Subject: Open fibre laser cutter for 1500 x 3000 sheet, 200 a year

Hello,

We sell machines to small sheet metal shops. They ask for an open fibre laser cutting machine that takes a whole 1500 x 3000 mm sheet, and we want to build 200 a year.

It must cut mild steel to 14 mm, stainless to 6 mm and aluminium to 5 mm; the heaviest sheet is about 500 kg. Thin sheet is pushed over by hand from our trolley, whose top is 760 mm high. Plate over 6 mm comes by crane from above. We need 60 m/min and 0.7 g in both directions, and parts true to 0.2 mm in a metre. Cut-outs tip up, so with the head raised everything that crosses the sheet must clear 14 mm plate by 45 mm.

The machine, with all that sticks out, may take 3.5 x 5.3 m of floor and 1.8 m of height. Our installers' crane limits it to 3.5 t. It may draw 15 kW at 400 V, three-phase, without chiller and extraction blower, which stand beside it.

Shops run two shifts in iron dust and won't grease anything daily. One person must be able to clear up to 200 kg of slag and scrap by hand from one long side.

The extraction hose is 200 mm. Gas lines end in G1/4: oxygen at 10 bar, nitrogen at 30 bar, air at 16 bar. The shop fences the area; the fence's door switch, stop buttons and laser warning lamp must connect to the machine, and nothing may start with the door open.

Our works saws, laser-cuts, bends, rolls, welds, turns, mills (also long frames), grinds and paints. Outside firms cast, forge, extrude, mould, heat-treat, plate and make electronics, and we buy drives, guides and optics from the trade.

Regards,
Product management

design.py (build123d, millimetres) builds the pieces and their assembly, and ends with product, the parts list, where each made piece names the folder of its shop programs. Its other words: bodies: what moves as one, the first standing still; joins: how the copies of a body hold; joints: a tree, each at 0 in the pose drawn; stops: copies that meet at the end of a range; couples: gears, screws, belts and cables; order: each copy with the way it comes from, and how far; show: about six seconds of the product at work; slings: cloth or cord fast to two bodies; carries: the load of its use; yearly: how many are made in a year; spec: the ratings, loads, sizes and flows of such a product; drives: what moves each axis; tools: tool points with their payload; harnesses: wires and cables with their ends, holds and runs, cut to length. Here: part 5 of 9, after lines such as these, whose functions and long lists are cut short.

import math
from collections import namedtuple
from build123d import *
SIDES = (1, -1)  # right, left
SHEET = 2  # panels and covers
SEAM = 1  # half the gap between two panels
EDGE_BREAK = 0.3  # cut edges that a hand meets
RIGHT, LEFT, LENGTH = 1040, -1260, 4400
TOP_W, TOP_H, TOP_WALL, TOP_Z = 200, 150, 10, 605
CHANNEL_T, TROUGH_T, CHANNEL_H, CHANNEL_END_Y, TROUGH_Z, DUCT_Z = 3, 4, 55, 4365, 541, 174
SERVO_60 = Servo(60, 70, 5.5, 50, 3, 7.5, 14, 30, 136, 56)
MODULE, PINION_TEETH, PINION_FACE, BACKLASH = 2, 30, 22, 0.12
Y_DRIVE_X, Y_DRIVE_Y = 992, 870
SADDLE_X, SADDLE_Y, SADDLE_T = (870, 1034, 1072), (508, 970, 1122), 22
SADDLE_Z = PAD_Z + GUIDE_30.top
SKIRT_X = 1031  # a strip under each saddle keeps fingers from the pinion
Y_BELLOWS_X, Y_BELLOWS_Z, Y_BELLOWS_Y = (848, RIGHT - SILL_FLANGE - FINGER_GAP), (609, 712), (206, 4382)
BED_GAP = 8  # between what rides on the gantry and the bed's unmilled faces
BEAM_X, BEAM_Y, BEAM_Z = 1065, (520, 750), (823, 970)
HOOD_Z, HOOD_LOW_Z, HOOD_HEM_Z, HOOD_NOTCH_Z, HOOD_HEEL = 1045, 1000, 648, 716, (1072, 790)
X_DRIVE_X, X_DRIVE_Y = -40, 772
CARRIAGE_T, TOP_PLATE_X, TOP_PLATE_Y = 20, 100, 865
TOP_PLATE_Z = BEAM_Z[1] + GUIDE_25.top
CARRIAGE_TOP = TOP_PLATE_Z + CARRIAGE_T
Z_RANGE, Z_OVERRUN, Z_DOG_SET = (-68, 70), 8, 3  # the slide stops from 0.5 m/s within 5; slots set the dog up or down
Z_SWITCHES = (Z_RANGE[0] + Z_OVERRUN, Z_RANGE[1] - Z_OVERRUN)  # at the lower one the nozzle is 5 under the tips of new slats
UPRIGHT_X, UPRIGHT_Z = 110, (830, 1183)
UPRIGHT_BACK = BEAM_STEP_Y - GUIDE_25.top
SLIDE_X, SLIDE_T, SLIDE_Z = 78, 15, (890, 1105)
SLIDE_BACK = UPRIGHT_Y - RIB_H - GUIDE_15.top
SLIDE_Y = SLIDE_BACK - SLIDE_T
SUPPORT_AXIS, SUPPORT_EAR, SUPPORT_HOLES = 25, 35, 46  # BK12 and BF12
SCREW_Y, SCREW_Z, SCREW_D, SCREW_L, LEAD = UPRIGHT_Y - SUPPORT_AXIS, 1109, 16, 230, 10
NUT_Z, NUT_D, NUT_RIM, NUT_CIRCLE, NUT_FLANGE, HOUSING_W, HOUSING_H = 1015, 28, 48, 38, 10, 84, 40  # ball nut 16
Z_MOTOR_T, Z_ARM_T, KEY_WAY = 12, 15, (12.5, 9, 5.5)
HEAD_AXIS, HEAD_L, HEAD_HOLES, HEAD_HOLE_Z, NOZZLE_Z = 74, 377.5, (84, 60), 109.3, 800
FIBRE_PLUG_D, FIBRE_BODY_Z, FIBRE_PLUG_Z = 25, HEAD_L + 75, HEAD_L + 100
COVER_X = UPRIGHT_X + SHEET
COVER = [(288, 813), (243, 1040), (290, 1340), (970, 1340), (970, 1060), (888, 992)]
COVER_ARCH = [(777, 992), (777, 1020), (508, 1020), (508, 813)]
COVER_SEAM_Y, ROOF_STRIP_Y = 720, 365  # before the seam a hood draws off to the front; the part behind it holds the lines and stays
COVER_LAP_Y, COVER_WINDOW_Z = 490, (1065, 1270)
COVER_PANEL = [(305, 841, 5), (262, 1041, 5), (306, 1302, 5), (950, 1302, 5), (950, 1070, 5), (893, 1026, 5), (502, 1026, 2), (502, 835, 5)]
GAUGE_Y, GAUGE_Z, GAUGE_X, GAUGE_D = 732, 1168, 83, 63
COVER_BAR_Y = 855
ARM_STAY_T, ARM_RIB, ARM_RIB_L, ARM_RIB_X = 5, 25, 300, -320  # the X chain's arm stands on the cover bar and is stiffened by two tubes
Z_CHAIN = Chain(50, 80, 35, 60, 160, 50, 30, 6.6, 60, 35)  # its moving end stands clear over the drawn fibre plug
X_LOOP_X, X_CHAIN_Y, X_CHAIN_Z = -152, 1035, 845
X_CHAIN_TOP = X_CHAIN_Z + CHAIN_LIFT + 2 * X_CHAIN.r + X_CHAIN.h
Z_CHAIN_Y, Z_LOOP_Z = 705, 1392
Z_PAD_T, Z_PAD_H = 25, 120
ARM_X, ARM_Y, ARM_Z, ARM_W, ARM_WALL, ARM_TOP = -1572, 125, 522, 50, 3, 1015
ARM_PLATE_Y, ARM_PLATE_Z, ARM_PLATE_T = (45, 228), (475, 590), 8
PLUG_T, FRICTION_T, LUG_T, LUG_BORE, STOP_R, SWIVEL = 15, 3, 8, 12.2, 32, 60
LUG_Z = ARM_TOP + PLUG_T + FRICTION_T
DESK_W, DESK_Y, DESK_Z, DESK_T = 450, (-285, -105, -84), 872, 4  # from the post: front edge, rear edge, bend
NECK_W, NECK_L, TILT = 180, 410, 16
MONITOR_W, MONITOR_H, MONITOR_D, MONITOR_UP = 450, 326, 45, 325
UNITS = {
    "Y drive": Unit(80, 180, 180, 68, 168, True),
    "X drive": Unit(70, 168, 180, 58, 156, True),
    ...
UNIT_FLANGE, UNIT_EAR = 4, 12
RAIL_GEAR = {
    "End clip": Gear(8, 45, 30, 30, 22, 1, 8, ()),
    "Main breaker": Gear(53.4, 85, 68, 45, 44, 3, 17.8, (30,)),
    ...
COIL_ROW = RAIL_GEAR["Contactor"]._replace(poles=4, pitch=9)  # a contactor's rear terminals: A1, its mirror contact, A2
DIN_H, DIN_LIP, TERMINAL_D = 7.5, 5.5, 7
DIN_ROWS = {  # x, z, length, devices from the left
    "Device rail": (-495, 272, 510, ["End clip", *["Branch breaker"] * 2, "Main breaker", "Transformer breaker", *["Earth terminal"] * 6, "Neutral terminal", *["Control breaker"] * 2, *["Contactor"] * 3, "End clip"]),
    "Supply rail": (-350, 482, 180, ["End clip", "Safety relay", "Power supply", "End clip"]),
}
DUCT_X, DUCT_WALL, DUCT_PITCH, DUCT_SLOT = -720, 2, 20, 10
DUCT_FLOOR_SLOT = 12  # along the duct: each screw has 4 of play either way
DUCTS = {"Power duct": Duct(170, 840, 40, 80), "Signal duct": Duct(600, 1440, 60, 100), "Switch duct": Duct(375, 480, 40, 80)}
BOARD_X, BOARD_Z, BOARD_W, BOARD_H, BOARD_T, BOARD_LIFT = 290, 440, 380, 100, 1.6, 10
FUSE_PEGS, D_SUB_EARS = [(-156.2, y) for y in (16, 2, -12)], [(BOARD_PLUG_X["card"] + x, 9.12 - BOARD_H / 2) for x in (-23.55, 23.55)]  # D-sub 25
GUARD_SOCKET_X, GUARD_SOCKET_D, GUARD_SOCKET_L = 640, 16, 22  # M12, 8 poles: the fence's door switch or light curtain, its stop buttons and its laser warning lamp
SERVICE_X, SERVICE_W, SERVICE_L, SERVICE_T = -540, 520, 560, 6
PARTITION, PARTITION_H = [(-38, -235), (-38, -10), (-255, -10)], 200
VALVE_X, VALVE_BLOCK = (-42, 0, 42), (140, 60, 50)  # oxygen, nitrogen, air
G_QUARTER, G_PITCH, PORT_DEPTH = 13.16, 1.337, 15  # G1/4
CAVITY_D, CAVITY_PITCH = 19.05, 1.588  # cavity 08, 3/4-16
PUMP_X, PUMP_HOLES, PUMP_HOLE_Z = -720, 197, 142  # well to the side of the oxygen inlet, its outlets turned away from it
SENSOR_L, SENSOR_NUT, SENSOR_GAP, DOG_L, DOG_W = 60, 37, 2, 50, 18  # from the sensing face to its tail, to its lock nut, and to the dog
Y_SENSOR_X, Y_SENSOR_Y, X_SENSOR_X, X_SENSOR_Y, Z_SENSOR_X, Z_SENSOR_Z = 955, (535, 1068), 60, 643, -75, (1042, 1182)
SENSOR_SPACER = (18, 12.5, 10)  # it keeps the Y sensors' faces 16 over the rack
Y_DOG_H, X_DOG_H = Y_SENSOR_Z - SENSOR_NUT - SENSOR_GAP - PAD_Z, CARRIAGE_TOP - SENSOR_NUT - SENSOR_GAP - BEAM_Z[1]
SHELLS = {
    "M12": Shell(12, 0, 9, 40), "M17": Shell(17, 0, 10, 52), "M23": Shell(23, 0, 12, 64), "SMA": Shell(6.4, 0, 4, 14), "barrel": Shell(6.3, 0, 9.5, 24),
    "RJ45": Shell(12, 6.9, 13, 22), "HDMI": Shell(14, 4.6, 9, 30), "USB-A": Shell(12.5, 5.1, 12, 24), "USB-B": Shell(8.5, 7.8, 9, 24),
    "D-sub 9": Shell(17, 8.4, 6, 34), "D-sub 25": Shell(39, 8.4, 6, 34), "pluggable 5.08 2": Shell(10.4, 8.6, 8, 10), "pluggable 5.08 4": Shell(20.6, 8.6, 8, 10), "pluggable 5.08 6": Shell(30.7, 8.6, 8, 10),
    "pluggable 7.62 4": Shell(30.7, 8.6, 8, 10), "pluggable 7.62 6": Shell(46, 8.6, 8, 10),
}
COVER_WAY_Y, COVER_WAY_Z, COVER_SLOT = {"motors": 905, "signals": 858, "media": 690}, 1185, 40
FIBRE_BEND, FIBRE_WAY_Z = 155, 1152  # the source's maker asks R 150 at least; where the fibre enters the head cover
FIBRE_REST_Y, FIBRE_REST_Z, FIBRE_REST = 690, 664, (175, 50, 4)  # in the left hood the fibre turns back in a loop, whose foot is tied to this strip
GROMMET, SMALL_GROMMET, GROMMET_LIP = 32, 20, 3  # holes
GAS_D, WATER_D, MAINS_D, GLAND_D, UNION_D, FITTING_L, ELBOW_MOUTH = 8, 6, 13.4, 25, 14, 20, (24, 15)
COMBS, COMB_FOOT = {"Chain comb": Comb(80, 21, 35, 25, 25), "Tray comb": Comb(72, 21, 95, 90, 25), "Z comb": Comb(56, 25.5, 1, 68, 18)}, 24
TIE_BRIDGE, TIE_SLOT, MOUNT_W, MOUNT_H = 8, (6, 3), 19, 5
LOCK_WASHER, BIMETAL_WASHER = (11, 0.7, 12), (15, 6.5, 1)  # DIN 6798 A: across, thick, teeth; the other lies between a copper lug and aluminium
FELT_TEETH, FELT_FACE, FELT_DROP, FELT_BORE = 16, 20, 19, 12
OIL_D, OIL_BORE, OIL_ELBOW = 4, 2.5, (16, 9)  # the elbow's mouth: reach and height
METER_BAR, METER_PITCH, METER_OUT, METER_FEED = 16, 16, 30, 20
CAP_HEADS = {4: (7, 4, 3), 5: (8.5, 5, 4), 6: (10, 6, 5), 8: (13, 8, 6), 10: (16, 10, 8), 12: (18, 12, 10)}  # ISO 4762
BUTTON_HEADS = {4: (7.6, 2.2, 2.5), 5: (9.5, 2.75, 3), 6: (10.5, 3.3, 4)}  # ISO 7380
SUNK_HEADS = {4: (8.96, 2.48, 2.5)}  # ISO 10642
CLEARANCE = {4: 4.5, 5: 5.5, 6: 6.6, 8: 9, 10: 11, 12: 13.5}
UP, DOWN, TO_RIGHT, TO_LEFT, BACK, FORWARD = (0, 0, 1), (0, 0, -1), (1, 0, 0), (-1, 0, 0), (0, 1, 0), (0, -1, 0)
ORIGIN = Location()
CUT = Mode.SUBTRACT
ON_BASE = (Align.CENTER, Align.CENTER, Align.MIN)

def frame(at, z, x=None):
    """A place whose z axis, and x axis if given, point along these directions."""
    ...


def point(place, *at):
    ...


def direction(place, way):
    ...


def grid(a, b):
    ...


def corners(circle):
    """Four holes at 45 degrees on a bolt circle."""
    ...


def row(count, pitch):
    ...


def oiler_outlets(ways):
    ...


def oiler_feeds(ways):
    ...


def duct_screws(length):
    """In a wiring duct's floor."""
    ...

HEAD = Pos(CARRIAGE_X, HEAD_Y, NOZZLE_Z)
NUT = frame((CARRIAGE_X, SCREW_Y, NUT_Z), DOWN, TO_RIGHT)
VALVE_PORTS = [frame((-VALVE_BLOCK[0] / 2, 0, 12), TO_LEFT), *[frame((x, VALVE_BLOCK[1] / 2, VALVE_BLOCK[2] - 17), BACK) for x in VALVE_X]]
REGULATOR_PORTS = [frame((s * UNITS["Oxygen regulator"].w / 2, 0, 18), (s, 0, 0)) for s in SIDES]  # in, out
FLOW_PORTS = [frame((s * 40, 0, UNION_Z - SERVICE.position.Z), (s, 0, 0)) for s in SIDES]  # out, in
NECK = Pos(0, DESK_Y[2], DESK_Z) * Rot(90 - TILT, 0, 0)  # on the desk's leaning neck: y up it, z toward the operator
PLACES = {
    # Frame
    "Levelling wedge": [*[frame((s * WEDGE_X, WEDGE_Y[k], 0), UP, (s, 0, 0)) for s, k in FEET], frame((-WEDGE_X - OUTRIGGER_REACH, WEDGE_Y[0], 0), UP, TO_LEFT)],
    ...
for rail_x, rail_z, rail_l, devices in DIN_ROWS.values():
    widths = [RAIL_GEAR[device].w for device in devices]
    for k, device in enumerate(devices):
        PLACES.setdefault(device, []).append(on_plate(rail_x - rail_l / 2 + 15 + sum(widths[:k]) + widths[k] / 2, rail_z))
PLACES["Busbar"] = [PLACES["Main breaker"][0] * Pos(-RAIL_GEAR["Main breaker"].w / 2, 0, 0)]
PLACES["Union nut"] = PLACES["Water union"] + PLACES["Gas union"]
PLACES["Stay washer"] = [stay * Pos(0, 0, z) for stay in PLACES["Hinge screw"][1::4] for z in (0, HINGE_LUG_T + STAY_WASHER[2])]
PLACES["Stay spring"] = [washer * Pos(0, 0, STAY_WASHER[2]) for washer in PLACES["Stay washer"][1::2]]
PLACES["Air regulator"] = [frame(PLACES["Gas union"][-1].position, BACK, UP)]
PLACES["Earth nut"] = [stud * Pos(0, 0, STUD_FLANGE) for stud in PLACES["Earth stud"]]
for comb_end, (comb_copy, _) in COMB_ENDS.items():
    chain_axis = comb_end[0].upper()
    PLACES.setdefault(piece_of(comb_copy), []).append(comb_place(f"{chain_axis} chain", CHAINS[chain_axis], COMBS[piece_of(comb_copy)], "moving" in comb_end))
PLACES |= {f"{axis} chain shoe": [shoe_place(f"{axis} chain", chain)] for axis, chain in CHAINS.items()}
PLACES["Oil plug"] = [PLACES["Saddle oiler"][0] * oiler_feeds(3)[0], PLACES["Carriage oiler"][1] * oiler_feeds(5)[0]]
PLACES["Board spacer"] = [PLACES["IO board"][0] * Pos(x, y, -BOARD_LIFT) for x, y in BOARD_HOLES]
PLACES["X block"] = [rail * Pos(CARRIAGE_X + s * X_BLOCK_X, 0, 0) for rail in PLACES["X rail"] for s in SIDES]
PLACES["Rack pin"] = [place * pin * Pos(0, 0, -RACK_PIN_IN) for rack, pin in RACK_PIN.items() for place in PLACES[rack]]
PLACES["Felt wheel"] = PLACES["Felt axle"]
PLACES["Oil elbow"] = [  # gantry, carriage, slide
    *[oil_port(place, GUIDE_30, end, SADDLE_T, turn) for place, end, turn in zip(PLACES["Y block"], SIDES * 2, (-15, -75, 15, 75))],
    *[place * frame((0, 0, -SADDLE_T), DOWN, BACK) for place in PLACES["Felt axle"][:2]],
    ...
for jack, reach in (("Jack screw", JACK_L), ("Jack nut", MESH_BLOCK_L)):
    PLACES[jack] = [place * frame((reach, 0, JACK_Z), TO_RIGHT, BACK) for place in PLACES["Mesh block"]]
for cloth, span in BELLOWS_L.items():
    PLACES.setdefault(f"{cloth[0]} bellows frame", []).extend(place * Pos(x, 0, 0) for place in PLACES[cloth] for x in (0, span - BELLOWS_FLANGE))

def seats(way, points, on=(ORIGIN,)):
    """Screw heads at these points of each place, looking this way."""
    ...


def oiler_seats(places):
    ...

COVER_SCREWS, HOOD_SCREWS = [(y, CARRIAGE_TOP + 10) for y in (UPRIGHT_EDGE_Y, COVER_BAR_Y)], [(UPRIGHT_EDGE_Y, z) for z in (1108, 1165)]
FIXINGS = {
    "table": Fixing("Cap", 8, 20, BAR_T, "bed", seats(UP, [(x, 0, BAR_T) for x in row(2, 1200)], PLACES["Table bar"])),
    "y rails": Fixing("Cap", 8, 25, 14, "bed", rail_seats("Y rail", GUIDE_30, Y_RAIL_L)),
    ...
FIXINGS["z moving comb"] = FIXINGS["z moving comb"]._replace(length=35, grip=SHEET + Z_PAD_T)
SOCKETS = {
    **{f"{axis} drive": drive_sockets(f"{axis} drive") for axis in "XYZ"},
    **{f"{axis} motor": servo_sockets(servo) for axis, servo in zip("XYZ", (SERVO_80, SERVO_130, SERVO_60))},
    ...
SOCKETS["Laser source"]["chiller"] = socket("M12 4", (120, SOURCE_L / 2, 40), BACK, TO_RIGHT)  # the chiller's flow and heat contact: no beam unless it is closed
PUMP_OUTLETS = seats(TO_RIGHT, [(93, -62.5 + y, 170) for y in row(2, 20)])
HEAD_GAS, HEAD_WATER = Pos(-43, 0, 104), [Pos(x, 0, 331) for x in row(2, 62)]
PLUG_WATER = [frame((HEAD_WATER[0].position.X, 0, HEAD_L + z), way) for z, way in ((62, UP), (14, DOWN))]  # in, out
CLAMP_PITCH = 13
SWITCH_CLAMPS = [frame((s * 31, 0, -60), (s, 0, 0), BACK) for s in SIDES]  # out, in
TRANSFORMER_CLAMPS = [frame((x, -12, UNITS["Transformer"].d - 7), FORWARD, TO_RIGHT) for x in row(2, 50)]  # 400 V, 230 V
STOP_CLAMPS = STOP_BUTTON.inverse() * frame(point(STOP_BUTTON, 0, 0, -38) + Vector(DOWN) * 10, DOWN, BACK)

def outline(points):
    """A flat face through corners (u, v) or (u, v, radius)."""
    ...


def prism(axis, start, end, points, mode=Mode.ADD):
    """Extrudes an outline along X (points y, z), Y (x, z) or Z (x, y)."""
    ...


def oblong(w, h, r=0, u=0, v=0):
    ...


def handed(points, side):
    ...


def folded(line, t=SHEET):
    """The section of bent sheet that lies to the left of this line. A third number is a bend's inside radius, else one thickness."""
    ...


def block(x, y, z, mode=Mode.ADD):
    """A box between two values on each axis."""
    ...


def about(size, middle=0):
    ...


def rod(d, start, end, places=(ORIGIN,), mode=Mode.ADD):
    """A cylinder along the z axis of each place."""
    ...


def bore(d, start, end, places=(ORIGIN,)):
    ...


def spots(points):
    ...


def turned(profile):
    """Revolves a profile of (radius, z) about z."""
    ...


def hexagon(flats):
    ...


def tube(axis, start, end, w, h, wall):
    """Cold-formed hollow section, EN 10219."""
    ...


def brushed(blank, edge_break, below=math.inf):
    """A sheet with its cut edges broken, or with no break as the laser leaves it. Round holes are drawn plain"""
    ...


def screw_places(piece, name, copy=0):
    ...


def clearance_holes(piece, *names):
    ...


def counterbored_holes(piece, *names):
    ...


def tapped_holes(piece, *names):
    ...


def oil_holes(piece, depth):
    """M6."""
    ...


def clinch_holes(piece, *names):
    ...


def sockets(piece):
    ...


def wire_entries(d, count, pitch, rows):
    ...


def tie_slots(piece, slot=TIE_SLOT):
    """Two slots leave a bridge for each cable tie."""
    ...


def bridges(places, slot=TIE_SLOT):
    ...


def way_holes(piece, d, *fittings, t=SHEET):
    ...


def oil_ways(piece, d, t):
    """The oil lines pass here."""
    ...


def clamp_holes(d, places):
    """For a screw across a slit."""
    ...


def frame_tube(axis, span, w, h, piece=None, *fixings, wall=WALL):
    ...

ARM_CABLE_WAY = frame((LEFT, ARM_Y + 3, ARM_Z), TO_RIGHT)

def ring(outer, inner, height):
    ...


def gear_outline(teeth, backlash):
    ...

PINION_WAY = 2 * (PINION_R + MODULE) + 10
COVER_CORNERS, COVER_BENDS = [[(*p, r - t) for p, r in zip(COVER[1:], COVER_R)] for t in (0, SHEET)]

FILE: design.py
def make_cover_side():
    """Its window is open to the front, so that the lines are laid in from there."""
    (sill, lintel), seam, tip = COVER_WINDOW_Z, COVER_SEAM_Y + SEAM, COVER_LAP_Y + 2 * SEAM
    window = [(tip, COVER_ARCH[1][1]), (tip, sill), (870, sill, 10), (930, 1120, 10), (930, lintel, 10), (seam, lintel)]
    with BuildPart() as part:
        prism("X", 0, SHEET, [(seam, COVER[2][1]), *COVER_CORNERS[2:], COVER[-1], *COVER_ARCH[:2], *window])
        clearance_holes("Cover side", "cover")
        clinch_holes("Cover side", "cover panels")
    return part.part


def cover_panel(piece, opening):
    with BuildPart() as part:
        prism("X", 0, SHEET, COVER_PANEL)
        bore(12, 0, SHEET, seats(TO_RIGHT, [(0, *p) for p in COVER_SCREWS + HOOD_SCREWS]))
        prism("X", 0, SHEET, opening, CUT)
        clearance_holes(piece, "cover panels", "hood panels")
    return part.part


def make_cover_panel_right(edge_break=EDGE_BREAK):
    hole = GAUGE_D + 10  # it passes over the gauge's bezel
    return brushed(cover_panel("Cover panel right", oblong(hole, hole, hole / 2, GAUGE_Y, GAUGE_Z)), edge_break)


def make_cover_panel_left(edge_break=EDGE_BREAK):
    """The X chain's lines lie in a slot that is open to the rear"""
    edge = COVER_PANEL[3][0]
    return brushed(cover_panel("Cover panel left", oblong(2 * (edge - COVER_WAY_Y["media"]) + COVER_SLOT, COVER_SLOT + COVER_WAY_Z - FIBRE_WAY_Z, COVER_SLOT / 2, edge, (COVER_WAY_Z + FIBRE_WAY_Z) / 2)), edge_break)


def make_line_seal():
    """Two rubber lips over the left panel's slot"""
    first, edge = COVER_WAY_Y["media"], COVER_PANEL[3][0]
    with BuildPart() as part:
        block((0, SHEET), (first - COVER_SLOT, edge), (FIBRE_WAY_Z - COVER_SLOT, COVER_WAY_Z + COVER_SLOT))
        block((0, SHEET), (first, first + SHEET), (FIBRE_WAY_Z, COVER_WAY_Z), CUT)
        block((0, SHEET), (first, edge), about(SHEET, COVER_WAY_Z), CUT)
        bore(26, 0, SHEET, seats(TO_RIGHT, [(0, y, FIBRE_WAY_Z if way == "media" else COVER_WAY_Z) for way, y in COVER_WAY_Y.items()]))
    return part.part


def make_chain_arm_stay():
    wall, foot = COVER[3][0] - SHEET, CARRIAGE_TOP + 20
    with BuildPart() as part:
        prism("X", *about(2 * UPRIGHT_X - 10), folded([(COVER_BAR_Y - 10, foot), (wall, foot, 18), (wall, X_CHAIN_TOP + 75)], ARM_STAY_T))
        clearance_holes("Chain arm stay", "cover bar")
        clinch_holes("Chain arm stay", "x chain arm")
    return part.part


def make_chain_arm_rib():
    return frame_tube("X", (0, ARM_RIB_L), ARM_RIB, ARM_RIB, wall=SHEET)


def make_x_chain_arm(edge_break=EDGE_BREAK):
    """It carries the X chain's end, and the lines turn back under it to the head cover."""
    left, side, right, front, wall, rear = -505, -COVER_X - 8, 30, 660, COVER[3][0], X_CHAIN_Y + 65
    with BuildPart() as part:
        prism("X", -UPRIGHT_X, right, folded([(wall, 70), (wall, 0), (X_CHAIN_Y, 0)], CHANNEL_T))
        prism("X", left, right, folded([(X_CHAIN_Y, 0), (rear, 0), (rear, 28)], CHANNEL_T))
        prism("Z", 0, CHANNEL_T, [(left, X_CHAIN_Y), (left, front, 130), (side, front, 10), (side, wall + 15), (-UPRIGHT_X, wall + 15), (-UPRIGHT_X, X_CHAIN_Y)])
        clearance_holes("X chain arm", "x chain arm")
        clinch_holes("X chain arm", "x chain", "x moving comb")
        tie_slots("X chain arm")
    return brushed(part.part, edge_break)


# ---------------------------------------------------------------- Z axis and head


def make_ball_screw():
    with BuildPart() as part:  # screw end 12
        rod(SCREW_D, 0, SCREW_L)
        rod(12, -36, 0)
        rod(10, -51, SCREW_L + 11)
    return part.part


def make_ball_nut():
    with BuildPart() as part:
        rod(NUT_RIM, -NUT_FLANGE, 0)
        Box(50, 40, 2 * NUT_FLANGE, mode=Mode.INTERSECT)
        rod(NUT_D, 0, 47)
        bore(SCREW_D + 0.4, -NUT_FLANGE, 47)
        oil_holes("Ball nut", 6)
        bore(OIL_BORE, -NUT_RIM / 2, 0, [NUT.inverse() * PLACES["Oil elbow"][-1]])
        clearance_holes("Ball nut", "ball nut")
    return part.part


def make_nut_housing():
    with BuildPart() as part:
        block(about(HOUSING_W), (3 - SUPPORT_AXIS, SCREW_Y - SLIDE_BACK), (0, HOUSING_H))
        bore(NUT_D, 0, HOUSING_H)  # nut housing 16
        tapped_holes("Nut housing", "ball nut", "nut housing")
    return part.part


def screw_support(piece, span, seat):
    with BuildPart() as part:
        block(about(60), (-SUPPORT_AXIS, SUPPORT_EAR - SUPPORT_AXIS), span)
        block(about(35), (-SUPPORT_AXIS, 43 - SUPPORT_AXIS), span)
        bore(seat, *span)
        clearance_holes(piece, "supports")
    return part.part


def make_fixed_support():
    return screw_support("Fixed support", (-27, -2), 20.1)


def make_fixed_support_inner():
    with BuildPart() as part:  # collars, inner rings and lock nut
        turned([(6, 0), (12, 0), (12, -1.9), (10, -1.9), (10, -27.1), (12, -27.1), (12, -35), (6, -35)])
    return part.part


def make_free_support():
    return screw_support("Free support", about(20), 26.06)


def make_free_support_bearing():
    with BuildPart() as part:
        turned(oblong(8, 8, 0.4, 9))
    return part.part


def make_coupling():
    waves = [(r, 14 + 4 * k + z) for k in range(4) for r, z in ((14, 0), (19, 2))]
    with BuildPart() as part:
        turned([(5, 0), (20, 0), (20, 14), *waves, (14, 30), (20, 30), (20, 44), (7, 44), (7, 30), (12, 30), (12, 14), (5, 14)])
        for z in (0, 30):  # the clamp hubs' slits
            block(about(1), (0, 20), (z, z + 14), CUT)
        clamp_holes(4, screw_places("Coupling", "coupling"))
    return part.part


def make_z_motor_plate():
    with BuildPart() as part:
        block(about(100), (-35, UPRIGHT_BACK - SCREW_Y), (0, Z_MOTOR_T))
        bore(SERVO_60.spigot, 0, Z_MOTOR_T)  # servo 60 input
        block(about(KEY_WAY[1], KEY_WAY[0]), about(100), (0, KEY_WAY[2]), CUT)  # the way to the coupling's screw
        bore(5, 0, Z_MOTOR_T, spots(corners(SERVO_60.circle)))  # M5
        clearance_holes("Z motor plate", "z motor plate")
    return part.part


def make_z_slide():
    with BuildPart() as part:
        block(about(2 * SLIDE_X), (0, SLIDE_T), (0, SLIDE_Z[1] - SLIDE_Z[0]))
        counterbored_holes("Z slide", "z blocks", "nut housing")  # square block 15
        tapped_holes("Z slide", "z dog")
        oil_holes("Z slide", SLIDE_T)
        oil_ways("Z slide", 14, SLIDE_T)
        for name in ("head", "z chain arm"):  # M6 through
            bore(6, -FIXINGS[name].grip - SLIDE_T, 0, screw_places("Z slide", name))
    return part.part


def make_z_chain_arm():
    with BuildPart() as part:
        block(about(70), (-Z_ARM_T, 0), (-65, Z_LOOP_Z - Z_CHAIN.moving - SLIDE_Z[1] - 5))
        clearance_holes("Z chain arm", "z chain arm")
        bore(4, -METER_BAR - Z_ARM_T, 0, screw_places("Z chain arm", "slide oiler"))  # M4 through
        bore(4, -FIXINGS["z moving comb"].grip - Z_ARM_T, 0, screw_places("Z chain arm", "z moving comb"))  # M4 through
        bore(6, -FIXINGS["z chain"].grip - Z_ARM_T, 0, screw_places("Z chain arm", "z chain"))  # M6 through
    return part.part


def make_z_chain_pad():
    with BuildPart() as part:
        block(about(70), (-Z_PAD_T, 0), (-Z_PAD_H, 0))
        clearance_holes("Z chain pad", "z chain", "z moving comb")
    return part.part


def make_cutting_head():
    """About the nozzle's tip."""
    ears = [(x, HEAD_HOLE_Z + HEAD_HOLES[1] / 2 + z) for x, z in grid(*HEAD_HOLES)]
    with BuildPart() as part:
        turned([(0, 17), (21, 17), (21, 25), (19, 25), (23, 43), (0, 43)])  # lock ring and sensor cone
        prism("Z", 43, 97, oblong(68, 68, 4))  # window box
        prism("Z", 97, 190, oblong(72, HEAD_AXIS + 35, 5, 0, (HEAD_AXIS - 35) / 2))  # focus drive
        prism("Z", 190, 236, oblong(66, 66, 8))
        prism("Z", 236, 312, oblong(50, 50, 6))  # collimator
        turned([(0, 312), (22, 312), (22, 344), (25.5, 344), (25.5, 366), (16, 371), (16, HEAD_L), (0, HEAD_L)])  # QBH socket
        for x, z in ears:
            prism("Y", HEAD_AXIS - 12, HEAD_AXIS, oblong(24, 16, 7, x - math.copysign(4, x), z))
        block(about(60), (-38, -34), (72, 94))  # window drawer
        rod(11, 0, 10, seats(FORWARD, [(x, -38, 83) for x in about(44)]))
        block((-50, -34), about(16), (66, 84))  # gas elbow
        rod(13, -20, 0, [HEAD_GAS])
        block(about(72), about(10), about(9, 317))  # water elbows
        rod(9, -14, 0, HEAD_WATER)
        block((36, 52), about(40, 5), (125, 170))  # height sensor's amplifier
        sockets("Cutting head")
        bore(24, 17, 312)  # the beam's way
        bore(15.5, 312, HEAD_L)
        for place in PLACES["Head lens"] + PLACES["Head window"]:
            bore(30, -2, 2, [HEAD.inverse() * place])
        bore(5, 0, 43, [frame((0, 0, 73), TO_LEFT)])  # gas enters under the window
        bore(6, -35, 0, [HEAD_GAS])
        bore(4, -17, 0, HEAD_WATER)
        bore(3, 16, 31, [frame((0, 0, 317), way) for way in (TO_LEFT, TO_RIGHT)])
        revolve(Plane.XZ * outline(oblong(5, 6, 0, 16, 317)), Axis.Z, mode=CUT)  # the water's ring round the fibre's end
        counterbored_holes("Cutting head", "head")
    return part.part


def make_head_lens():
    with BuildPart() as part:
        with BuildSketch(Plane.XZ):
            with BuildLine():
                Polyline((12, 2), (15, 2), (15, -2), (0, -2), (0, 3.5))
                TangentArc((0, 3.5), (12, 2), tangent=(1, 0))
            make_face()
        revolve(axis=Axis.Z)
    return part.part


def make_head_window():
    with BuildPart() as part:
        Cylinder(15, 4)
    return part.part


def make_ceramic_ring():
    with BuildPart() as part:
        turned([(7, 10), (12, 10), (14, 17), (7, 17)])
    return part.part


def make_nozzle():
    with BuildPart() as part:  # M14 x 1, bore 1.5
        turned([(0.75, 0), (2.5, 0), (14, 7.5), (14, 10), (7, 10), (7, 15), (5, 15), (0.75, 2)])
    return part.part


def make_fibre_plug():
    r, (upper, lower) = FIBRE_PLUG_D / 2, [point(port, 0, 0, -14) for port in PLUG_WATER]
    with BuildPart() as part:  # QBH with its water jacket and bend guard
        turned([(0, 314), (5, 314), (7.75, 322), (7.75, HEAD_L), (r, HEAD_L), (r, FIBRE_BODY_Z), (8, FIBRE_BODY_Z), (5.5, FIBRE_PLUG_Z), (0, FIBRE_PLUG_Z)])
        for elbow in (upper, lower):
            block((elbow.X - 5, 0), about(10), about(9, elbow.Z))
            bore(3, 0, -elbow.X - 8, [frame(elbow, TO_RIGHT)])
        rod(9, -10, 0, PLUG_WATER)
        bore(4, -17, 0, PLUG_WATER)
        revolve(Plane.XZ * outline(oblong(4, upper.Z - lower.Z + 6, 0, 8.5, (upper.Z + lower.Z) / 2)), Axis.Z, mode=CUT)
    return part.part


# ---------------------------------------------------------------- Console

ELBOW_R = ARM_W / 2 + 3


def make_arm_plate():
    with BuildPart() as part:
        prism("X", -ARM_PLATE_T, 0, oblong(ARM_PLATE_Y[1] - ARM_PLATE_Y[0], ARM_PLATE_Z[1] - ARM_PLATE_Z[0], 4, sum(ARM_PLATE_Y) / 2, sum(ARM_PLATE_Z) / 2))
        bore(30, -ARM_PLATE_T, 0, [Pos(-LEFT, 0, 0) * ARM_CABLE_WAY])
        clearance_holes("Arm plate", "arm")
    return part.part


def make_arm_tube():
    return frame_tube("X", (0, LEFT - ARM_PLATE_T - ARM_X - ELBOW_R), ARM_W, ARM_W, wall=ARM_WALL)


def make_arm_elbow():
    with BuildPart() as part:
        with BuildSketch(Plane.YZ):
            with Locations((0, -ELBOW_R)):
                RectangleRounded(ARM_W, ARM_W, 2 * ARM_WALL)
                RectangleRounded(ARM_W - 2 * ARM_WALL, ARM_W - 2 * ARM_WALL, ARM_WALL, mode=CUT)
        revolve(axis=Axis.Y, revolution_arc=90)
    return part.part


def make_arm_post():
    height = ARM_TOP - ARM_Z - ELBOW_R
    with BuildPart() as part:
        tube("Z", 0, height, ARM_W, ARM_W, ARM_WALL)
        way_holes("Arm post", GROMMET, "Post grommet", t=ARM_WALL)
    return part.part


def make_post_plug():
    half, ear = ARM_W / 2, STOP_R + 13
    with BuildPart() as part:
        prism("Z", 0, PLUG_T, [(-half, -half, 2 * ARM_WALL), (half, -half, 2 * ARM_WALL), (half, ear, 20), (-half, ear, 20)])
        tapped_holes("Post plug", "swivel", "swivel stop")
    return part.part


def make_swivel_lug():
    front = DESK_Y[2] + (LUG_Z + LUG_T - DESK_Z) * math.tan(math.radians(TILT)) + DESK_T / math.cos(math.radians(TILT))
    play = 1.5
    swing = SWIVEL - math.degrees(play / STOP_R)
    with BuildPart() as part:
        prism("Z", 0, LUG_T, [(-50, front), (50, front), (50, 50, 45), (-50, 50, 45)])
        bore(LUG_BORE, 0, LUG_T)
        with BuildSketch():
            with BuildLine(mode=Mode.PRIVATE):
                way = CenterArc((0, 0), STOP_R, 90 - swing, 2 * swing)
            SlotArc(way, CAP_HEADS[8][0] + 2 * play)
        extrude(amount=LUG_T, dir=UP, mode=CUT)
    return part.part


def make_desk(edge_break=EDGE_BREAK):
    front, rear, bend = DESK_Y
    top = point(NECK, 0, NECK_L, 0)
    with BuildPart() as part:
        prism("Z", DESK_Z - DESK_T, DESK_Z, oblong(DESK_W, rear - front, 12, 0, (front + rear) / 2))
        prism("X", *about(NECK_W), folded([(top.Y, top.Z), (bend, DESK_Z), (rear, DESK_Z)], DESK_T))
        clearance_holes("Desk", "monitor")
        extrude(NECK * outline(oblong(76, 20, 5, 0, MONITOR_UP + SOCKETS["Monitor"]["video"][1].position.Y)), amount=DESK_T, both=True, mode=CUT)
    return brushed(part.part, edge_break)


SCREEN = (MONITOR_W - 24, MONITOR_H - 24)


def make_monitor():
    with BuildPart() as part:
        prism("Z", MONITOR_D - 12, MONITOR_D, oblong(MONITOR_W, MONITOR_H, 4))
        loft([outline(oblong(220, 170, 10)), Plane.XY.offset(MONITOR_D - 12) * outline(oblong(340, 250, 10))])
        prism("Z", MONITOR_D - 2, MONITOR_D, oblong(*SCREEN), CUT)
        tapped_holes("Monitor", "monitor")
        sockets("Monitor")
    return part.part


def make_keyboard():
    with BuildPart() as part:
        prism("Z", 0, 16, oblong(350, 140, 6))
        with Locations((0, 0, 16)):
            with GridLocations(19, 19, 17, 6):
                Box(16, 16, 6, align=ON_BASE)
    return part.part


def make_mouse():
    with BuildPart() as part:
        prism("Z", 0, 32, oblong(60, 105, 26))
        fillet(part.edges().group_by(Axis.Z)[-1], 20)
    return part.part


# ---------------------------------------------------------------- Electrics and services


def unit_flange(piece, fixing):
    prism("Z", 0, UNIT_FLANGE, oblong(*UNITS[piece][:2], 2))
    clearance_holes(piece, fixing)


def servo_drive(piece):
    w, h, d, *_ = UNITS[piece]
    with BuildPart() as part:
        unit_flange(piece, "units")
        block(about(w), about(h - 2 * UNIT_EAR), (0, d))
        with Locations((0, 0, 30)):
            with GridLocations(8, 1, w // 8 - 1, 1):  # heat sink
                Box(4, h, 44, mode=CUT)
        prism("Z", d - 1, d, oblong(30, 14, 1, 0, h / 4), CUT)  # display
        sockets(piece)
    return part.part


def make_y_drive():
    return servo_drive("Y drive")


def make_x_drive():
    return servo_drive("X drive")


def make_z_drive():
    return servo_drive("Z drive")


def make_computer():
    w, h, d, *_ = UNITS["Computer"]
    with BuildPart() as part:
        unit_flange("Computer", "units")
        block(about(w), about(h - 2 * UNIT_EAR), (0, d))
        with Locations((0, 0, d)):
            with GridLocations(12, 1, 20, 1):  # fins
                Box(7, h, 24, mode=CUT)
        sockets("Computer")
    return part.part


def make_height_controller():
    w, h, d, *_ = UNITS["Height controller"]
    with BuildPart() as part:
        unit_flange("Height controller", "units")
        prism("Z", 0, d, oblong(w, h - 2 * UNIT_EAR, 4))
        prism("Z", d - 1, d, oblong(70, 40, 2, -30, 15), CUT)  # display
        sockets("Height controller")
    return part.part


def make_io_board():
    with BuildPart() as part:
        prism("Z", 0, BOARD_T, oblong(BOARD_W, BOARD_H, 2))
        clearance_holes("IO board", "board")
        bore(2.7, 0, BOARD_T, spots(FUSE_PEGS))
        bore(3.2, 0, BOARD_T, spots(D_SUB_EARS))
    return part.part


def make_board_spacer():
    return ring(8, CLEARANCE[4], BOARD_LIFT)


def din_rail(piece):
    half = [(13.5, 0), (13.5, DIN_H - 1), (17.5, DIN_H - 1), (17.5, DIN_H), (12.5, DIN_H), (12.5, 1)]
    with BuildPart() as part:  # EN 60715
        prism("X", *about(DIN_ROWS[piece][2]), half + handed(half, -1)[::-1])
        clearance_holes(piece, "device rails")
    return part.part


def make_device_rail():
    return din_rail("Device rail")


def make_supply_rail():
    return din_rail("Supply rail")


def terminals(gear, side, tier):
    return seats((0, side, 0), [(x, side * gear.h / 2, tier) for x in row(gear.poles, gear.pitch)])


def terminal_row(piece, tier):
    return COIL_ROW if piece == "Contactor" and tier else RAIL_GEAR[piece]


def rail_device(piece):
    w, h, d, nose, shoulder, poles, pitch, tiers = RAIL_GEAR[piece]
    way = min(pitch - 1, TERMINAL_D)
    with BuildPart() as part:
        block(about(w), about(h), (DIN_H - DIN_LIP, DIN_H + shoulder))
        block(about(w), about(nose), (DIN_H, DIN_H + d))
        block(about(w), about(32), (0, DIN_H), CUT)
        block(about(w), about(35.2), (DIN_H - 1.2, DIN_H), CUT)
        for k, tier in enumerate(tiers):
            bore(way, -8, 0, [mouth for side in SIDES for mouth in terminals(terminal_row(piece, k), side, tier)])
        bore(min(way, 5), -4, 0, spots([(x, y, DIN_H + shoulder) for x in row(poles, pitch) for y in about((h + nose) / 2)]))  # the clamps' screws
        if "breaker" in piece:
            block(about(w - 6), (2, 10), (DIN_H + d, DIN_H + d + 9))
    return part.part


def make_end_clip():
    return rail_device("End clip")


def make_main_breaker():
    return rail_device("Main breaker")


def make_branch_breaker():
    return rail_device("Branch breaker")


def make_transformer_breaker():
    return rail_device("Transformer breaker")


def make_control_breaker():
    return rail_device("Control breaker")


def make_contactor():
    return rail_device("Contactor")


def make_safety_relay():
    return rail_device("Safety relay")


def make_power_supply():
    return rail_device("Power supply")


def make_earth_terminal():
    return rail_device("Earth terminal")


def make_neutral_terminal():
    return rail_device("Neutral terminal")


def make_busbar():
    """It takes the three phases from the main breaker to the branch breakers."""
    gear = RAIL_GEAR["Main breaker"]._replace(poles=12)
    with BuildPart() as part:
        block(about(gear.poles * gear.pitch - 2), (-gear.h / 2 - 14, -gear.h / 2), about(18, *gear.tiers))
        rod(TERMINAL_D, -7.5, 0, terminals(gear, -1, *gear.tiers))
    return part.part


def make_main_switch():
    with BuildPart() as part:
        prism("Z", -72, -SHEET, oblong(62, 62, 4))
        bore(8.2, -30, 0)
        wire_entries(TERMINAL_D, 4, CLAMP_PITCH, SWITCH_CLAMPS)
        tapped_holes("Main switch", "main switch")
    return part.part


def make_main_switch_plate():
    with BuildPart() as part:
        prism("Z", 0, 6, oblong(64, 64, 4))
        bore(8.2, 0, 6)
        clearance_holes("Main switch plate", "main switch")
    return part.part


def make_main_switch_knob():
    with BuildPart() as part:
        rod(8, -29.8, 12)
        rod(44, 6.2, 12)
        prism("Z", 12, 32, oblong(12, 50, 5))
        bore(7, *about(12), [frame((0, 14, 22), TO_RIGHT)])  # for a padlock
    return part.part

def button_body(collar, clamps):
    with BuildPart() as part:
        turned([(0, -45), (10, -45), (10, -14), (11, -14), (11, 0), *collar, (15, 11), (8.1, 11), (8.1, -10), (0, -10)])
        wire_entries(3, clamps, 4, [STOP_CLAMPS])
    return part.part


def make_stop_button():
    return button_body([(25, 0), (25, 1.5), (15, 1.5)], 4)


def make_reset_button():
    return button_body([(15, 0)], 2)


def make_reset_button_head():
    with BuildPart() as part:
        turned([(0, -5), (8, -5), (8, 12, 1), (0, 12)])
    return part.part


def make_stop_button_head():
    with BuildPart() as part:
        turned([(0, -5), (8, -5), (8, 16), (14, 16), (20, 22), (20, 33, 6), (0, 35)])
    return part.part


def make_button_nut():
    with BuildPart() as part:
        prism("Z", -SHEET - 6, -SHEET, hexagon(27))
        bore(22, -SHEET - 6, 0)
    return part.part


def make_service_plate():
    with BuildPart() as part:
        prism("Z", -SERVICE_T, 0, oblong(SERVICE_W, SERVICE_L, 8))
        clearance_holes("Service plate", "service plate")
        tapped_holes("Service plate", "service units", "valve block")
        tie_slots("Service plate", (8, SERVICE_T))
    return part.part


def make_partition():
    with BuildPart() as part:
        prism("Z", 0, PARTITION_H, folded(PARTITION, CHANNEL_T))
    return part.part


def make_transformer():
    w, h, d, *_ = UNITS["Transformer"]
    with BuildPart() as part:
        unit_flange("Transformer", "service units")
        block(about(w), about(90), (0, d - 15))  # core
        prism("Z", 20, d - 31, oblong(w - 66, h - 14, 12))  # steel end bells over the windings
        block(about(100), about(24), (d - 15, d))  # covered terminals
        for count, clamps in zip((3, 2), TRANSFORMER_CLAMPS):
            wire_entries(TERMINAL_D, count, CLAMP_PITCH, [clamps])
    return part.part


def make_oxygen_regulator():
    w, _, d, *_ = UNITS["Oxygen regulator"]
    with BuildPart() as part:
        unit_flange("Oxygen regulator", "service units")
        prism("Z", 0, d - 12, oblong(w, w, 4))
        sockets("Oxygen regulator")
        bore(G_QUARTER, -PORT_DEPTH, 0, REGULATOR_PORTS)
        bore(5, -w, 0, REGULATOR_PORTS[:1])
    return part.part


def make_flow_switch():
    w, _, d, *_ = UNITS["Flow switch"]
    with BuildPart() as part:
        unit_flange("Flow switch", "service units")
        prism("Z", 0, d - 12, oblong(w, w, 3))
        for port in FLOW_PORTS:  # compression nuts
            extrude(port * outline(hexagon(12)), amount=10, dir=direction(port, DOWN))
        rod(10, -w, 0, FLOW_PORTS)
        sockets("Flow switch")
        bore(WATER_D, -12, 0, FLOW_PORTS)
        bore(WATER_D - 2, -FLOW_PORTS[0].position.X, 0, FLOW_PORTS)
    return part.part


AIR_BODY, AIR_AXIS, AIR_NIPPLE = 40, 54, (8, PORT_DEPTH + 3)  # from the end panel


def make_air_regulator():
    """It hangs on the air union by its outlet nipple, x up."""
    upright, dial = [frame((0, 0, AIR_AXIS), TO_RIGHT)], [frame((0, 0, AIR_AXIS), BACK)]
    inlet = AIR_AXIS + AIR_BODY / 2
    with BuildPart() as part:
        prism("Z", *about(AIR_BODY, AIR_AXIS), oblong(AIR_BODY, AIR_BODY, 4))
        rod(G_QUARTER, AIR_NIPPLE[0], AIR_AXIS)
        prism("Z", AIR_NIPPLE[1], AIR_NIPPLE[1] + 6, hexagon(17))
        for d, low, high in ((10, -87, -72), (36, -72, 0), (34, 0, 40), (28, 40, 73)):  # drain, filter bowl, bonnet, knob
            rod(d, low, high, upright)
        rod(12, 0, 28, dial)
        rod(37, 28, 46, dial)
        bore(G_QUARTER, inlet - PORT_DEPTH, inlet)  # G1/4 port
        bore(GAS_D - 2, AIR_NIPPLE[0], inlet)
    return part.part


def make_valve_block():
    length, width, height = VALVE_BLOCK
    outlet, inlets = VALVE_PORTS[:1], VALVE_PORTS[1:]
    cavities = spots([(x, 0, height) for x in VALVE_X])
    with BuildPart() as part:
        Box(*VALVE_BLOCK, align=ON_BASE)
        for d, depth in ((CAVITY_D, 21), (12.7, 29), (6, height - 12)):
            bore(d, -depth, 0, cavities)
        bore(G_QUARTER, -PORT_DEPTH, 0, inlets + outlet)
        bore(5, -width / 2, 0, inlets)
        bore(10, -length / 2 - VALVE_X[-1] - 4, 0, outlet)
        counterbored_holes("Valve block", "valve block")
    return part.part


def make_gas_valve():
    with BuildPart() as part:  # cartridge 08
        turned([(0, -27), (6.35, -27), (6.35, -12), (CAVITY_D / 2, -12), (CAVITY_D / 2, 8), (18, 8), (18, 56, 3), (8, 56), (8, 64), (0, 64)])
        prism("Z", 0, 8, hexagon(24))
        sockets("Gas valve")
    return part.part


def make_oil_pump():
    with BuildPart() as part:
        prism("Z", 0, 130, oblong(172, 120, 12, 0, -63))  # tank
        prism("Z", 130, 250, oblong(176, 125, 6, 0, -62.5))  # motor and timer
        prism("Y", -UNIT_FLANGE, 0, oblong(215, 24, 5, 0, PUMP_HOLE_Z))
        sockets("Oil pump")
        rod(12, -5, 0, PUMP_OUTLETS)
        bore(OIL_D, -10, 0, PUMP_OUTLETS)
        clearance_holes("Oil pump", "oil pump")
    return part.part


def make_limit_sensor():
    """About the face that its lock nut bears on."""
    with BuildPart() as part:
        rod(10.5, -SENSOR_NUT, SENSOR_L - SENSOR_NUT)
        rod(12, 5 - SENSOR_NUT, 5)
        prism("Z", 0, 4, hexagon(17))
    return part.part


def make_sensor_spacer():
    return ring(*SENSOR_SPACER)


def dog(piece, height, fixing):
    with BuildPart() as part:
        Box(DOG_L, DOG_W, height, align=ON_BASE)
        clearance_holes(piece, fixing)
        bore(10, 0, height, screw_places(piece, fixing))
    return part.part


def make_y_dog():
    return dog("Y dog", Y_DOG_H, "y dogs")


def make_x_dog():
    return dog("X dog", X_DOG_H, "x dogs")


def make_z_dog():
    reach, neck, foot = UPRIGHT_BACK - SENSOR_NUT - SENSOR_GAP - SLIDE_Y, 36, -45
    flag = [z - switch - SLIDE_Z[1] for z, switch in zip(Z_SENSOR_Z, Z_SWITCHES)]
    with BuildPart() as part:
        prism("X", -SHEET, 0, [(0, foot, 2), (SLIDE_T, foot, 2), (neck, flag[0]), (neck, flag[1]), (0, flag[1], 2)])
        prism("Z", *flag, folded([(11, reach), (-SHEET, reach), (-SHEET, neck)]))
        with BuildSketch(Plane.YZ):
            with Locations(*[(seat.position.Y, seat.position.Z) for seat in screw_places("Z dog", "z dog")]):
                SlotCenterToCenter(2 * Z_DOG_SET, CLEARANCE[4], rotation=90)
        extrude(amount=-SHEET, mode=CUT)
    return part.part


# ---------------------------------------------------------------- Oil and guards


def make_felt_wheel():
    with BuildPart() as part:
        extrude(Plane.XY.offset(FELT_DROP + 0.2) * gear_outline(FELT_TEETH, 2 * BACKLASH), amount=FELT_FACE, dir=UP)
        bore(FELT_BORE + 0.1, 0, 2 * FELT_DROP + FELT_FACE)
    return part.part


def make_felt_axle():
    middle, end = FELT_DROP + FELT_FACE / 2, FELT_DROP + FELT_FACE + 0.4
    with BuildPart() as part:
        turned([(0, -9), (3, -9), (3, 0), (FELT_BORE / 2, 0), (FELT_BORE / 2, end), (7.5, end), (7.5, end + 2), (0, end + 2)])
        prism("Z", 0, FELT_DROP, hexagon(14))
        bore(OIL_BORE, -9, middle + 2)
        bore(2, *about(FELT_BORE), [frame((0, 0, middle), TO_RIGHT)])  # the oil soaks the felt from inside
    return part.part


def make_oil_elbow():
    reach, height = OIL_ELBOW
    mouth = [frame((0, 0, height), TO_RIGHT)]
    with BuildPart() as part:
        rod(6, -5, 0)
        prism("Z", 0, height + 5, oblong(9, 9, 1))
        prism("X", 4.5, reach, [(y, z + height) for y, z in hexagon(8)])  # compression nut
        bore(OIL_BORE, -5, height + 2)
        bore(2, 0, reach, mouth)
        bore(OIL_D, 6, reach, mouth)
    return part.part


def oiler(ways):
    """A bar with a metering piston for each outlet; the line enters at one end and goes on from the other."""
    length = (ways + 2.5) * METER_PITCH
    with BuildPart() as part:
        Box(length, METER_BAR, METER_BAR, align=ON_BASE)
        for ports, depth in ((oiler_outlets(ways), METER_OUT - 3), (oiler_feeds(ways), METER_FEED + 3)):
            rod(12, -depth, -6, ports)
            rod(9, -6, 0, ports)
            bore(OIL_BORE, -depth, 0, ports)
            bore(OIL_D, -10, 0, ports)
        bore(OIL_D, *about(length - 8), [frame((0, 3, METER_BAR / 2), TO_RIGHT)])
        bore(CLEARANCE[4], -METER_BAR, 0, oiler_seats([ORIGIN]))
    return part.part


def make_saddle_oiler():
    return oiler(3)


def make_carriage_oiler():
    return oiler(5)


def saddle_skirt(hem, *jog):
    """It hangs under the saddle; the line is its right face."""
    line = [(CHANNEL_T / 2, 0), *jog]
    with BuildPart() as part:
        prism("Z", hem - SADDLE_Z, 0, folded([*line, (line[-1][0], SADDLE_Y[2] - SADDLE_Y[0])], CHANNEL_T))
    return part.part


def make_saddle_skirt_right():
    behind = Y_DRIVE_Y + PINION_WAY / 2 - SADDLE_Y[0]
    return saddle_skirt(HOOD_HEM_Z, (CHANNEL_T / 2, behind), (Y_BELLOWS_X[1] - SKIRT_X, behind + 40))


def make_saddle_skirt_left():
    return saddle_skirt(TOP_Z + BED_GAP)


def make_fibre_rest():
    length, width, t = FIBRE_REST
    with BuildPart() as part:
        prism("Z", -t, 0, [(0, -width / 2), (0, width / 2), (-length, width / 2, 8), (-length, -width / 2, 8)])
        tie_slots("Fibre rest", (TIE_SLOT[0], t))
    return part.part


def make_pinion_guard():
    front, rear, floor, half = BEAM_Y[1] + 3, X_DRIVE_Y + PINION_WAY / 2 + 5, BEAM_Z[1] - 7, TOP_PLATE_X - 4
    with BuildPart() as part:  # it also closes the head cover from below
        prism("X", *about(2 * half - 4 * SHEET - 1), folded([(front, floor), (rear, floor), (rear, TOP_PLATE_Z - SHEET), (COVER[-1][0] - 4, TOP_PLATE_Z - SHEET)]))
        prism("Y", front, rear - 2 * SHEET - 0.5, folded([(-half, TOP_PLATE_Z - 3), (-half, floor), (half, floor), (half, TOP_PLATE_Z - 3)]))
        clearance_holes("Pinion guard", "pinion guard")
    return part.part


# ---------------------------------------------------------------- Ways of cables and hoses


def wiring_duct(piece):
    length, half, rim = DUCTS[piece].length, DUCTS[piece].w / 2, DUCTS[piece].h - DUCT_WALL
    wall = [(half, 0), (half, rim - 3), (half + 0.6, rim - 2.4), (half, rim), (half - DUCT_WALL, rim), (half - DUCT_WALL, DUCT_WALL)]
    slots = range(DUCT_PITCH, length, DUCT_PITCH)
    fingers = {(x, side * half) for x in range(DUCT_SLOT, length, DUCT_PITCH) for duct, at, side in DUCT_EXITS if duct == piece and abs(at - x) < 0.8 * DUCT_PITCH}
    with BuildPart() as part:
        prism("X", 0, length, wall + handed(wall, -1)[::-1])
        with Locations(*[(x, 0, 6) for x in slots]):
            Box(DUCT_SLOT, 4 * half, rim, align=ON_BASE, mode=CUT)
        with Locations(*[(x, y, 6) for x, y in sorted(fingers)]):  # broken out where a cable leaves
            Box(DUCT_PITCH - 2, 4 * DUCT_WALL, rim, align=ON_BASE, mode=CUT)
        with BuildSketch():
            with Locations(*duct_screws(length)):
                SlotOverall(DUCT_FLOOR_SLOT, CLEARANCE[FIXINGS["ducts"].d])
        extrude(amount=DUCT_WALL, mode=CUT)
    return part.part


def duct_lid(duct):
    half, rim = DUCTS[duct].w / 2, DUCTS[duct].h - DUCT_WALL
    leg = [(half + 0.7, rim), (half + 0.7, rim - 2.4), (half + 0.1, rim - 3), (half + 0.7, rim - 5), (half + 2, rim - 5), (half + 2, rim + DUCT_WALL)]
    with BuildPart() as part:
        prism("X", 0, DUCTS[duct].length, leg + handed(leg, -1)[::-1])
    return part.part


def make_signal_duct():
    return wiring_duct("Signal duct")


def make_signal_duct_lid():
    return duct_lid("Signal duct")


def make_switch_duct():
    return wiring_duct("Switch duct")


def make_switch_duct_lid():
    return duct_lid("Switch duct")


def make_power_duct():
    return wiring_duct("Power duct")


def make_power_duct_lid():
    return duct_lid("Power duct")


def strain_comb(piece, fixing, window=0):
    comb = COMBS[piece]
    with BuildPart() as part:
        prism("Y", *about(comb.w), folded([(-comb.tongue - COMB_FOOT, 0), (-comb.tongue, 0), (-comb.tongue, comb.h - SHEET), (10, comb.h - SHEET)]))
        bridges(spots([(0, y, comb.h) for y in row(3, comb.pitch)]))
        if window:
            block((-comb.tongue - 2 * SHEET, -TIE_SLOT[0]), about(window), (comb.h / 2, comb.h), CUT)
        clearance_holes(piece, fixing)
    return part.part


def make_chain_comb():
    return strain_comb("Chain comb", "y fixed comb")


def make_tray_comb():
    return strain_comb("Tray comb", "x fixed comb")


def make_z_comb():
    return strain_comb("Z comb", "z fixed comb", FIBRE_PLUG_D)  # the fibre plug rises 67.5 through the window; 63.5 free it


def make_tie_mount():
    with BuildPart() as part:
        prism("Z", 0, 1.5, oblong(MOUNT_W, MOUNT_W, 2))
        block(about(12), about(TIE_BRIDGE), (0, MOUNT_H))
        block(about(TIE_SLOT[0]), about(TIE_BRIDGE), (1.5, MOUNT_H - 1.2), CUT)
    return part.part


def grommet(hole, t):
    r, lip = hole / 2, GROMMET_LIP
    with BuildPart() as part:
        turned([(r - lip, lip, 2), (r + lip, lip, 2), (r + lip, 0), (r, 0), (r, -t), (r + lip / 3, -t), (r, -t - lip), (r - lip, -t - lip, 2)])
    return part.part


def make_grommet():
    return grommet(GROMMET, SHEET)


def make_small_grommet():
    return grommet(SMALL_GROMMET, SHEET)


def make_post_grommet():
    return grommet(GROMMET, ARM_WALL)


def make_mains_gland():
    with BuildPart() as part:  # M25 x 1.5
        turned([(0, -10), (GLAND_D / 2, -10), (GLAND_D / 2, 8), (14, 8), (14, 30, 6), (0, 30)])
        for z in (0, 8):
            prism("Z", z, 2 * z + 5, hexagon(30))
        bore(MAINS_D, -10, 30)
        bore(19, -10, 15)
    return part.part


def panel_nut(d, flats):
    with BuildPart() as part:
        prism("Z", -SHEET - 5, -SHEET, hexagon(flats))
        bore(d, -SHEET - 5, 0)
    return part.part


def make_gland_nut():
    return panel_nut(GLAND_D, 32)


def make_guard_socket():
    r, mouth = GUARD_SOCKET_D / 2, SHELLS["M12"]
    with BuildPart() as part:
        turned([(0, -GUARD_SOCKET_L), (r - 1, -GUARD_SOCKET_L), (r - 1, -10), (r, -10), (r, mouth.depth + 5), (0, mouth.depth + 5)])
        prism("Z", 0, 4, hexagon(19))
        bore(mouth.w, 5, mouth.depth + 5)
        rod(8, 0, mouth.depth + 4)  # contact insert
    return part.part


def make_guard_socket_nut():
    return panel_nut(GUARD_SOCKET_D, 19)


def make_union_nut():
    return panel_nut(UNION_D, 19)


def union(d):
    with BuildPart() as part:  # G1/4 outside
        prism("Z", 0, PORT_DEPTH + 3, hexagon(19))
        rod(UNION_D, -10, 0)
        prism("Z", -FITTING_L, -10, hexagon(11))
        bore(G_QUARTER, 3, PORT_DEPTH + 3)
        bore(d - 2, -FITTING_L, 3)
        bore(d, -FITTING_L, -6)
    return part.part


def make_gas_union():
    return union(GAS_D)


def make_water_union():
    return union(WATER_D)


def make_gas_fitting():
    with BuildPart() as part:
        rod(G_QUARTER, -10, 8)
        prism("Z", 0, 6, hexagon(17))
        prism("Z", 8, FITTING_L, hexagon(14))
        bore(GAS_D - 2, -10, 6)
        bore(GAS_D, 6, FITTING_L)
    return part.part


def make_gas_elbow():
    reach, height = ELBOW_MOUTH
    mouth = [frame((0, 0, height), TO_RIGHT)]
    with BuildPart() as part:
        rod(G_QUARTER, -10, 0)
        prism("Z", 0, height + 8, oblong(17, 17, 2))
        prism("X", 8.5, reach, [(y, z + height) for y, z in hexagon(14)])
        bore(GAS_D - 1, -10, height + 4)
        bore(GAS_D - 2, 0, reach, mouth)
        bore(GAS_D, 10, reach, mouth)
    return part.part


def make_oil_plug():
    with BuildPart() as part:
        rod(OIL_D, -9, 0)
        rod(7, 0, 3)
    return part.part


# ---------------------------------------------------------------- Standard parts


def make_cap_screw(d, length):
    head, height, key = CAP_HEADS[d]
    with BuildPart() as part:
        turned([(0, -length), (d / 2 - 0.5, -length), (d / 2, 0.5 - length), (d / 2, 0), (head / 2, 0), (head / 2, 0.9 * height), (head / 2 - 0.1 * height, height), (0, height)])
        prism("Z", 0.45 * height, height, hexagon(key), CUT)
    return part.part


def make_button_screw(d, length):
    head, height, key = BUTTON_HEADS[d]
    with BuildPart() as part:
        with BuildSketch(Plane.XZ):
            with BuildLine():
                Polyline((0.65 * key, height), (0, height), (0, -length), (d / 2 - 0.5, -length), (d / 2, 0.5 - length), (d / 2, 0), (head / 2, 0), (head / 2, 0.15 * height))
                RadiusArc((0.65 * key, height), (head / 2, 0.15 * height), 0.6 * head)
            make_face()
        revolve(axis=Axis.Z)
        prism("Z", 0.4 * height, height, hexagon(key), CUT)
    return part.part


def make_earth_screw(d, length):
    """A button screw with a captive toothed washer, about the washer's underside."""
    across, t, teeth = LOCK_WASHER
    screw = Pos(0, 0, t) * make_button_screw(d, length)
    with BuildPart() as part:
        rod(across, 0, t)
        with PolarLocations(across / 2, teeth):
            Box(2.5, 0.8, t, align=ON_BASE, mode=CUT)
        add(screw)
    return part.part


def make_countersunk_screw(d, length):
    head, height, key = SUNK_HEADS[d]
    with BuildPart() as part:
        turned([(0, -length), (d / 2 - 0.5, -length), (d / 2, 0.5 - length), (d / 2, -height), (head / 2, 0), (0, 0)])
        prism("Z", -0.7 * height, 0, hexagon(key), CUT)
    return part.part
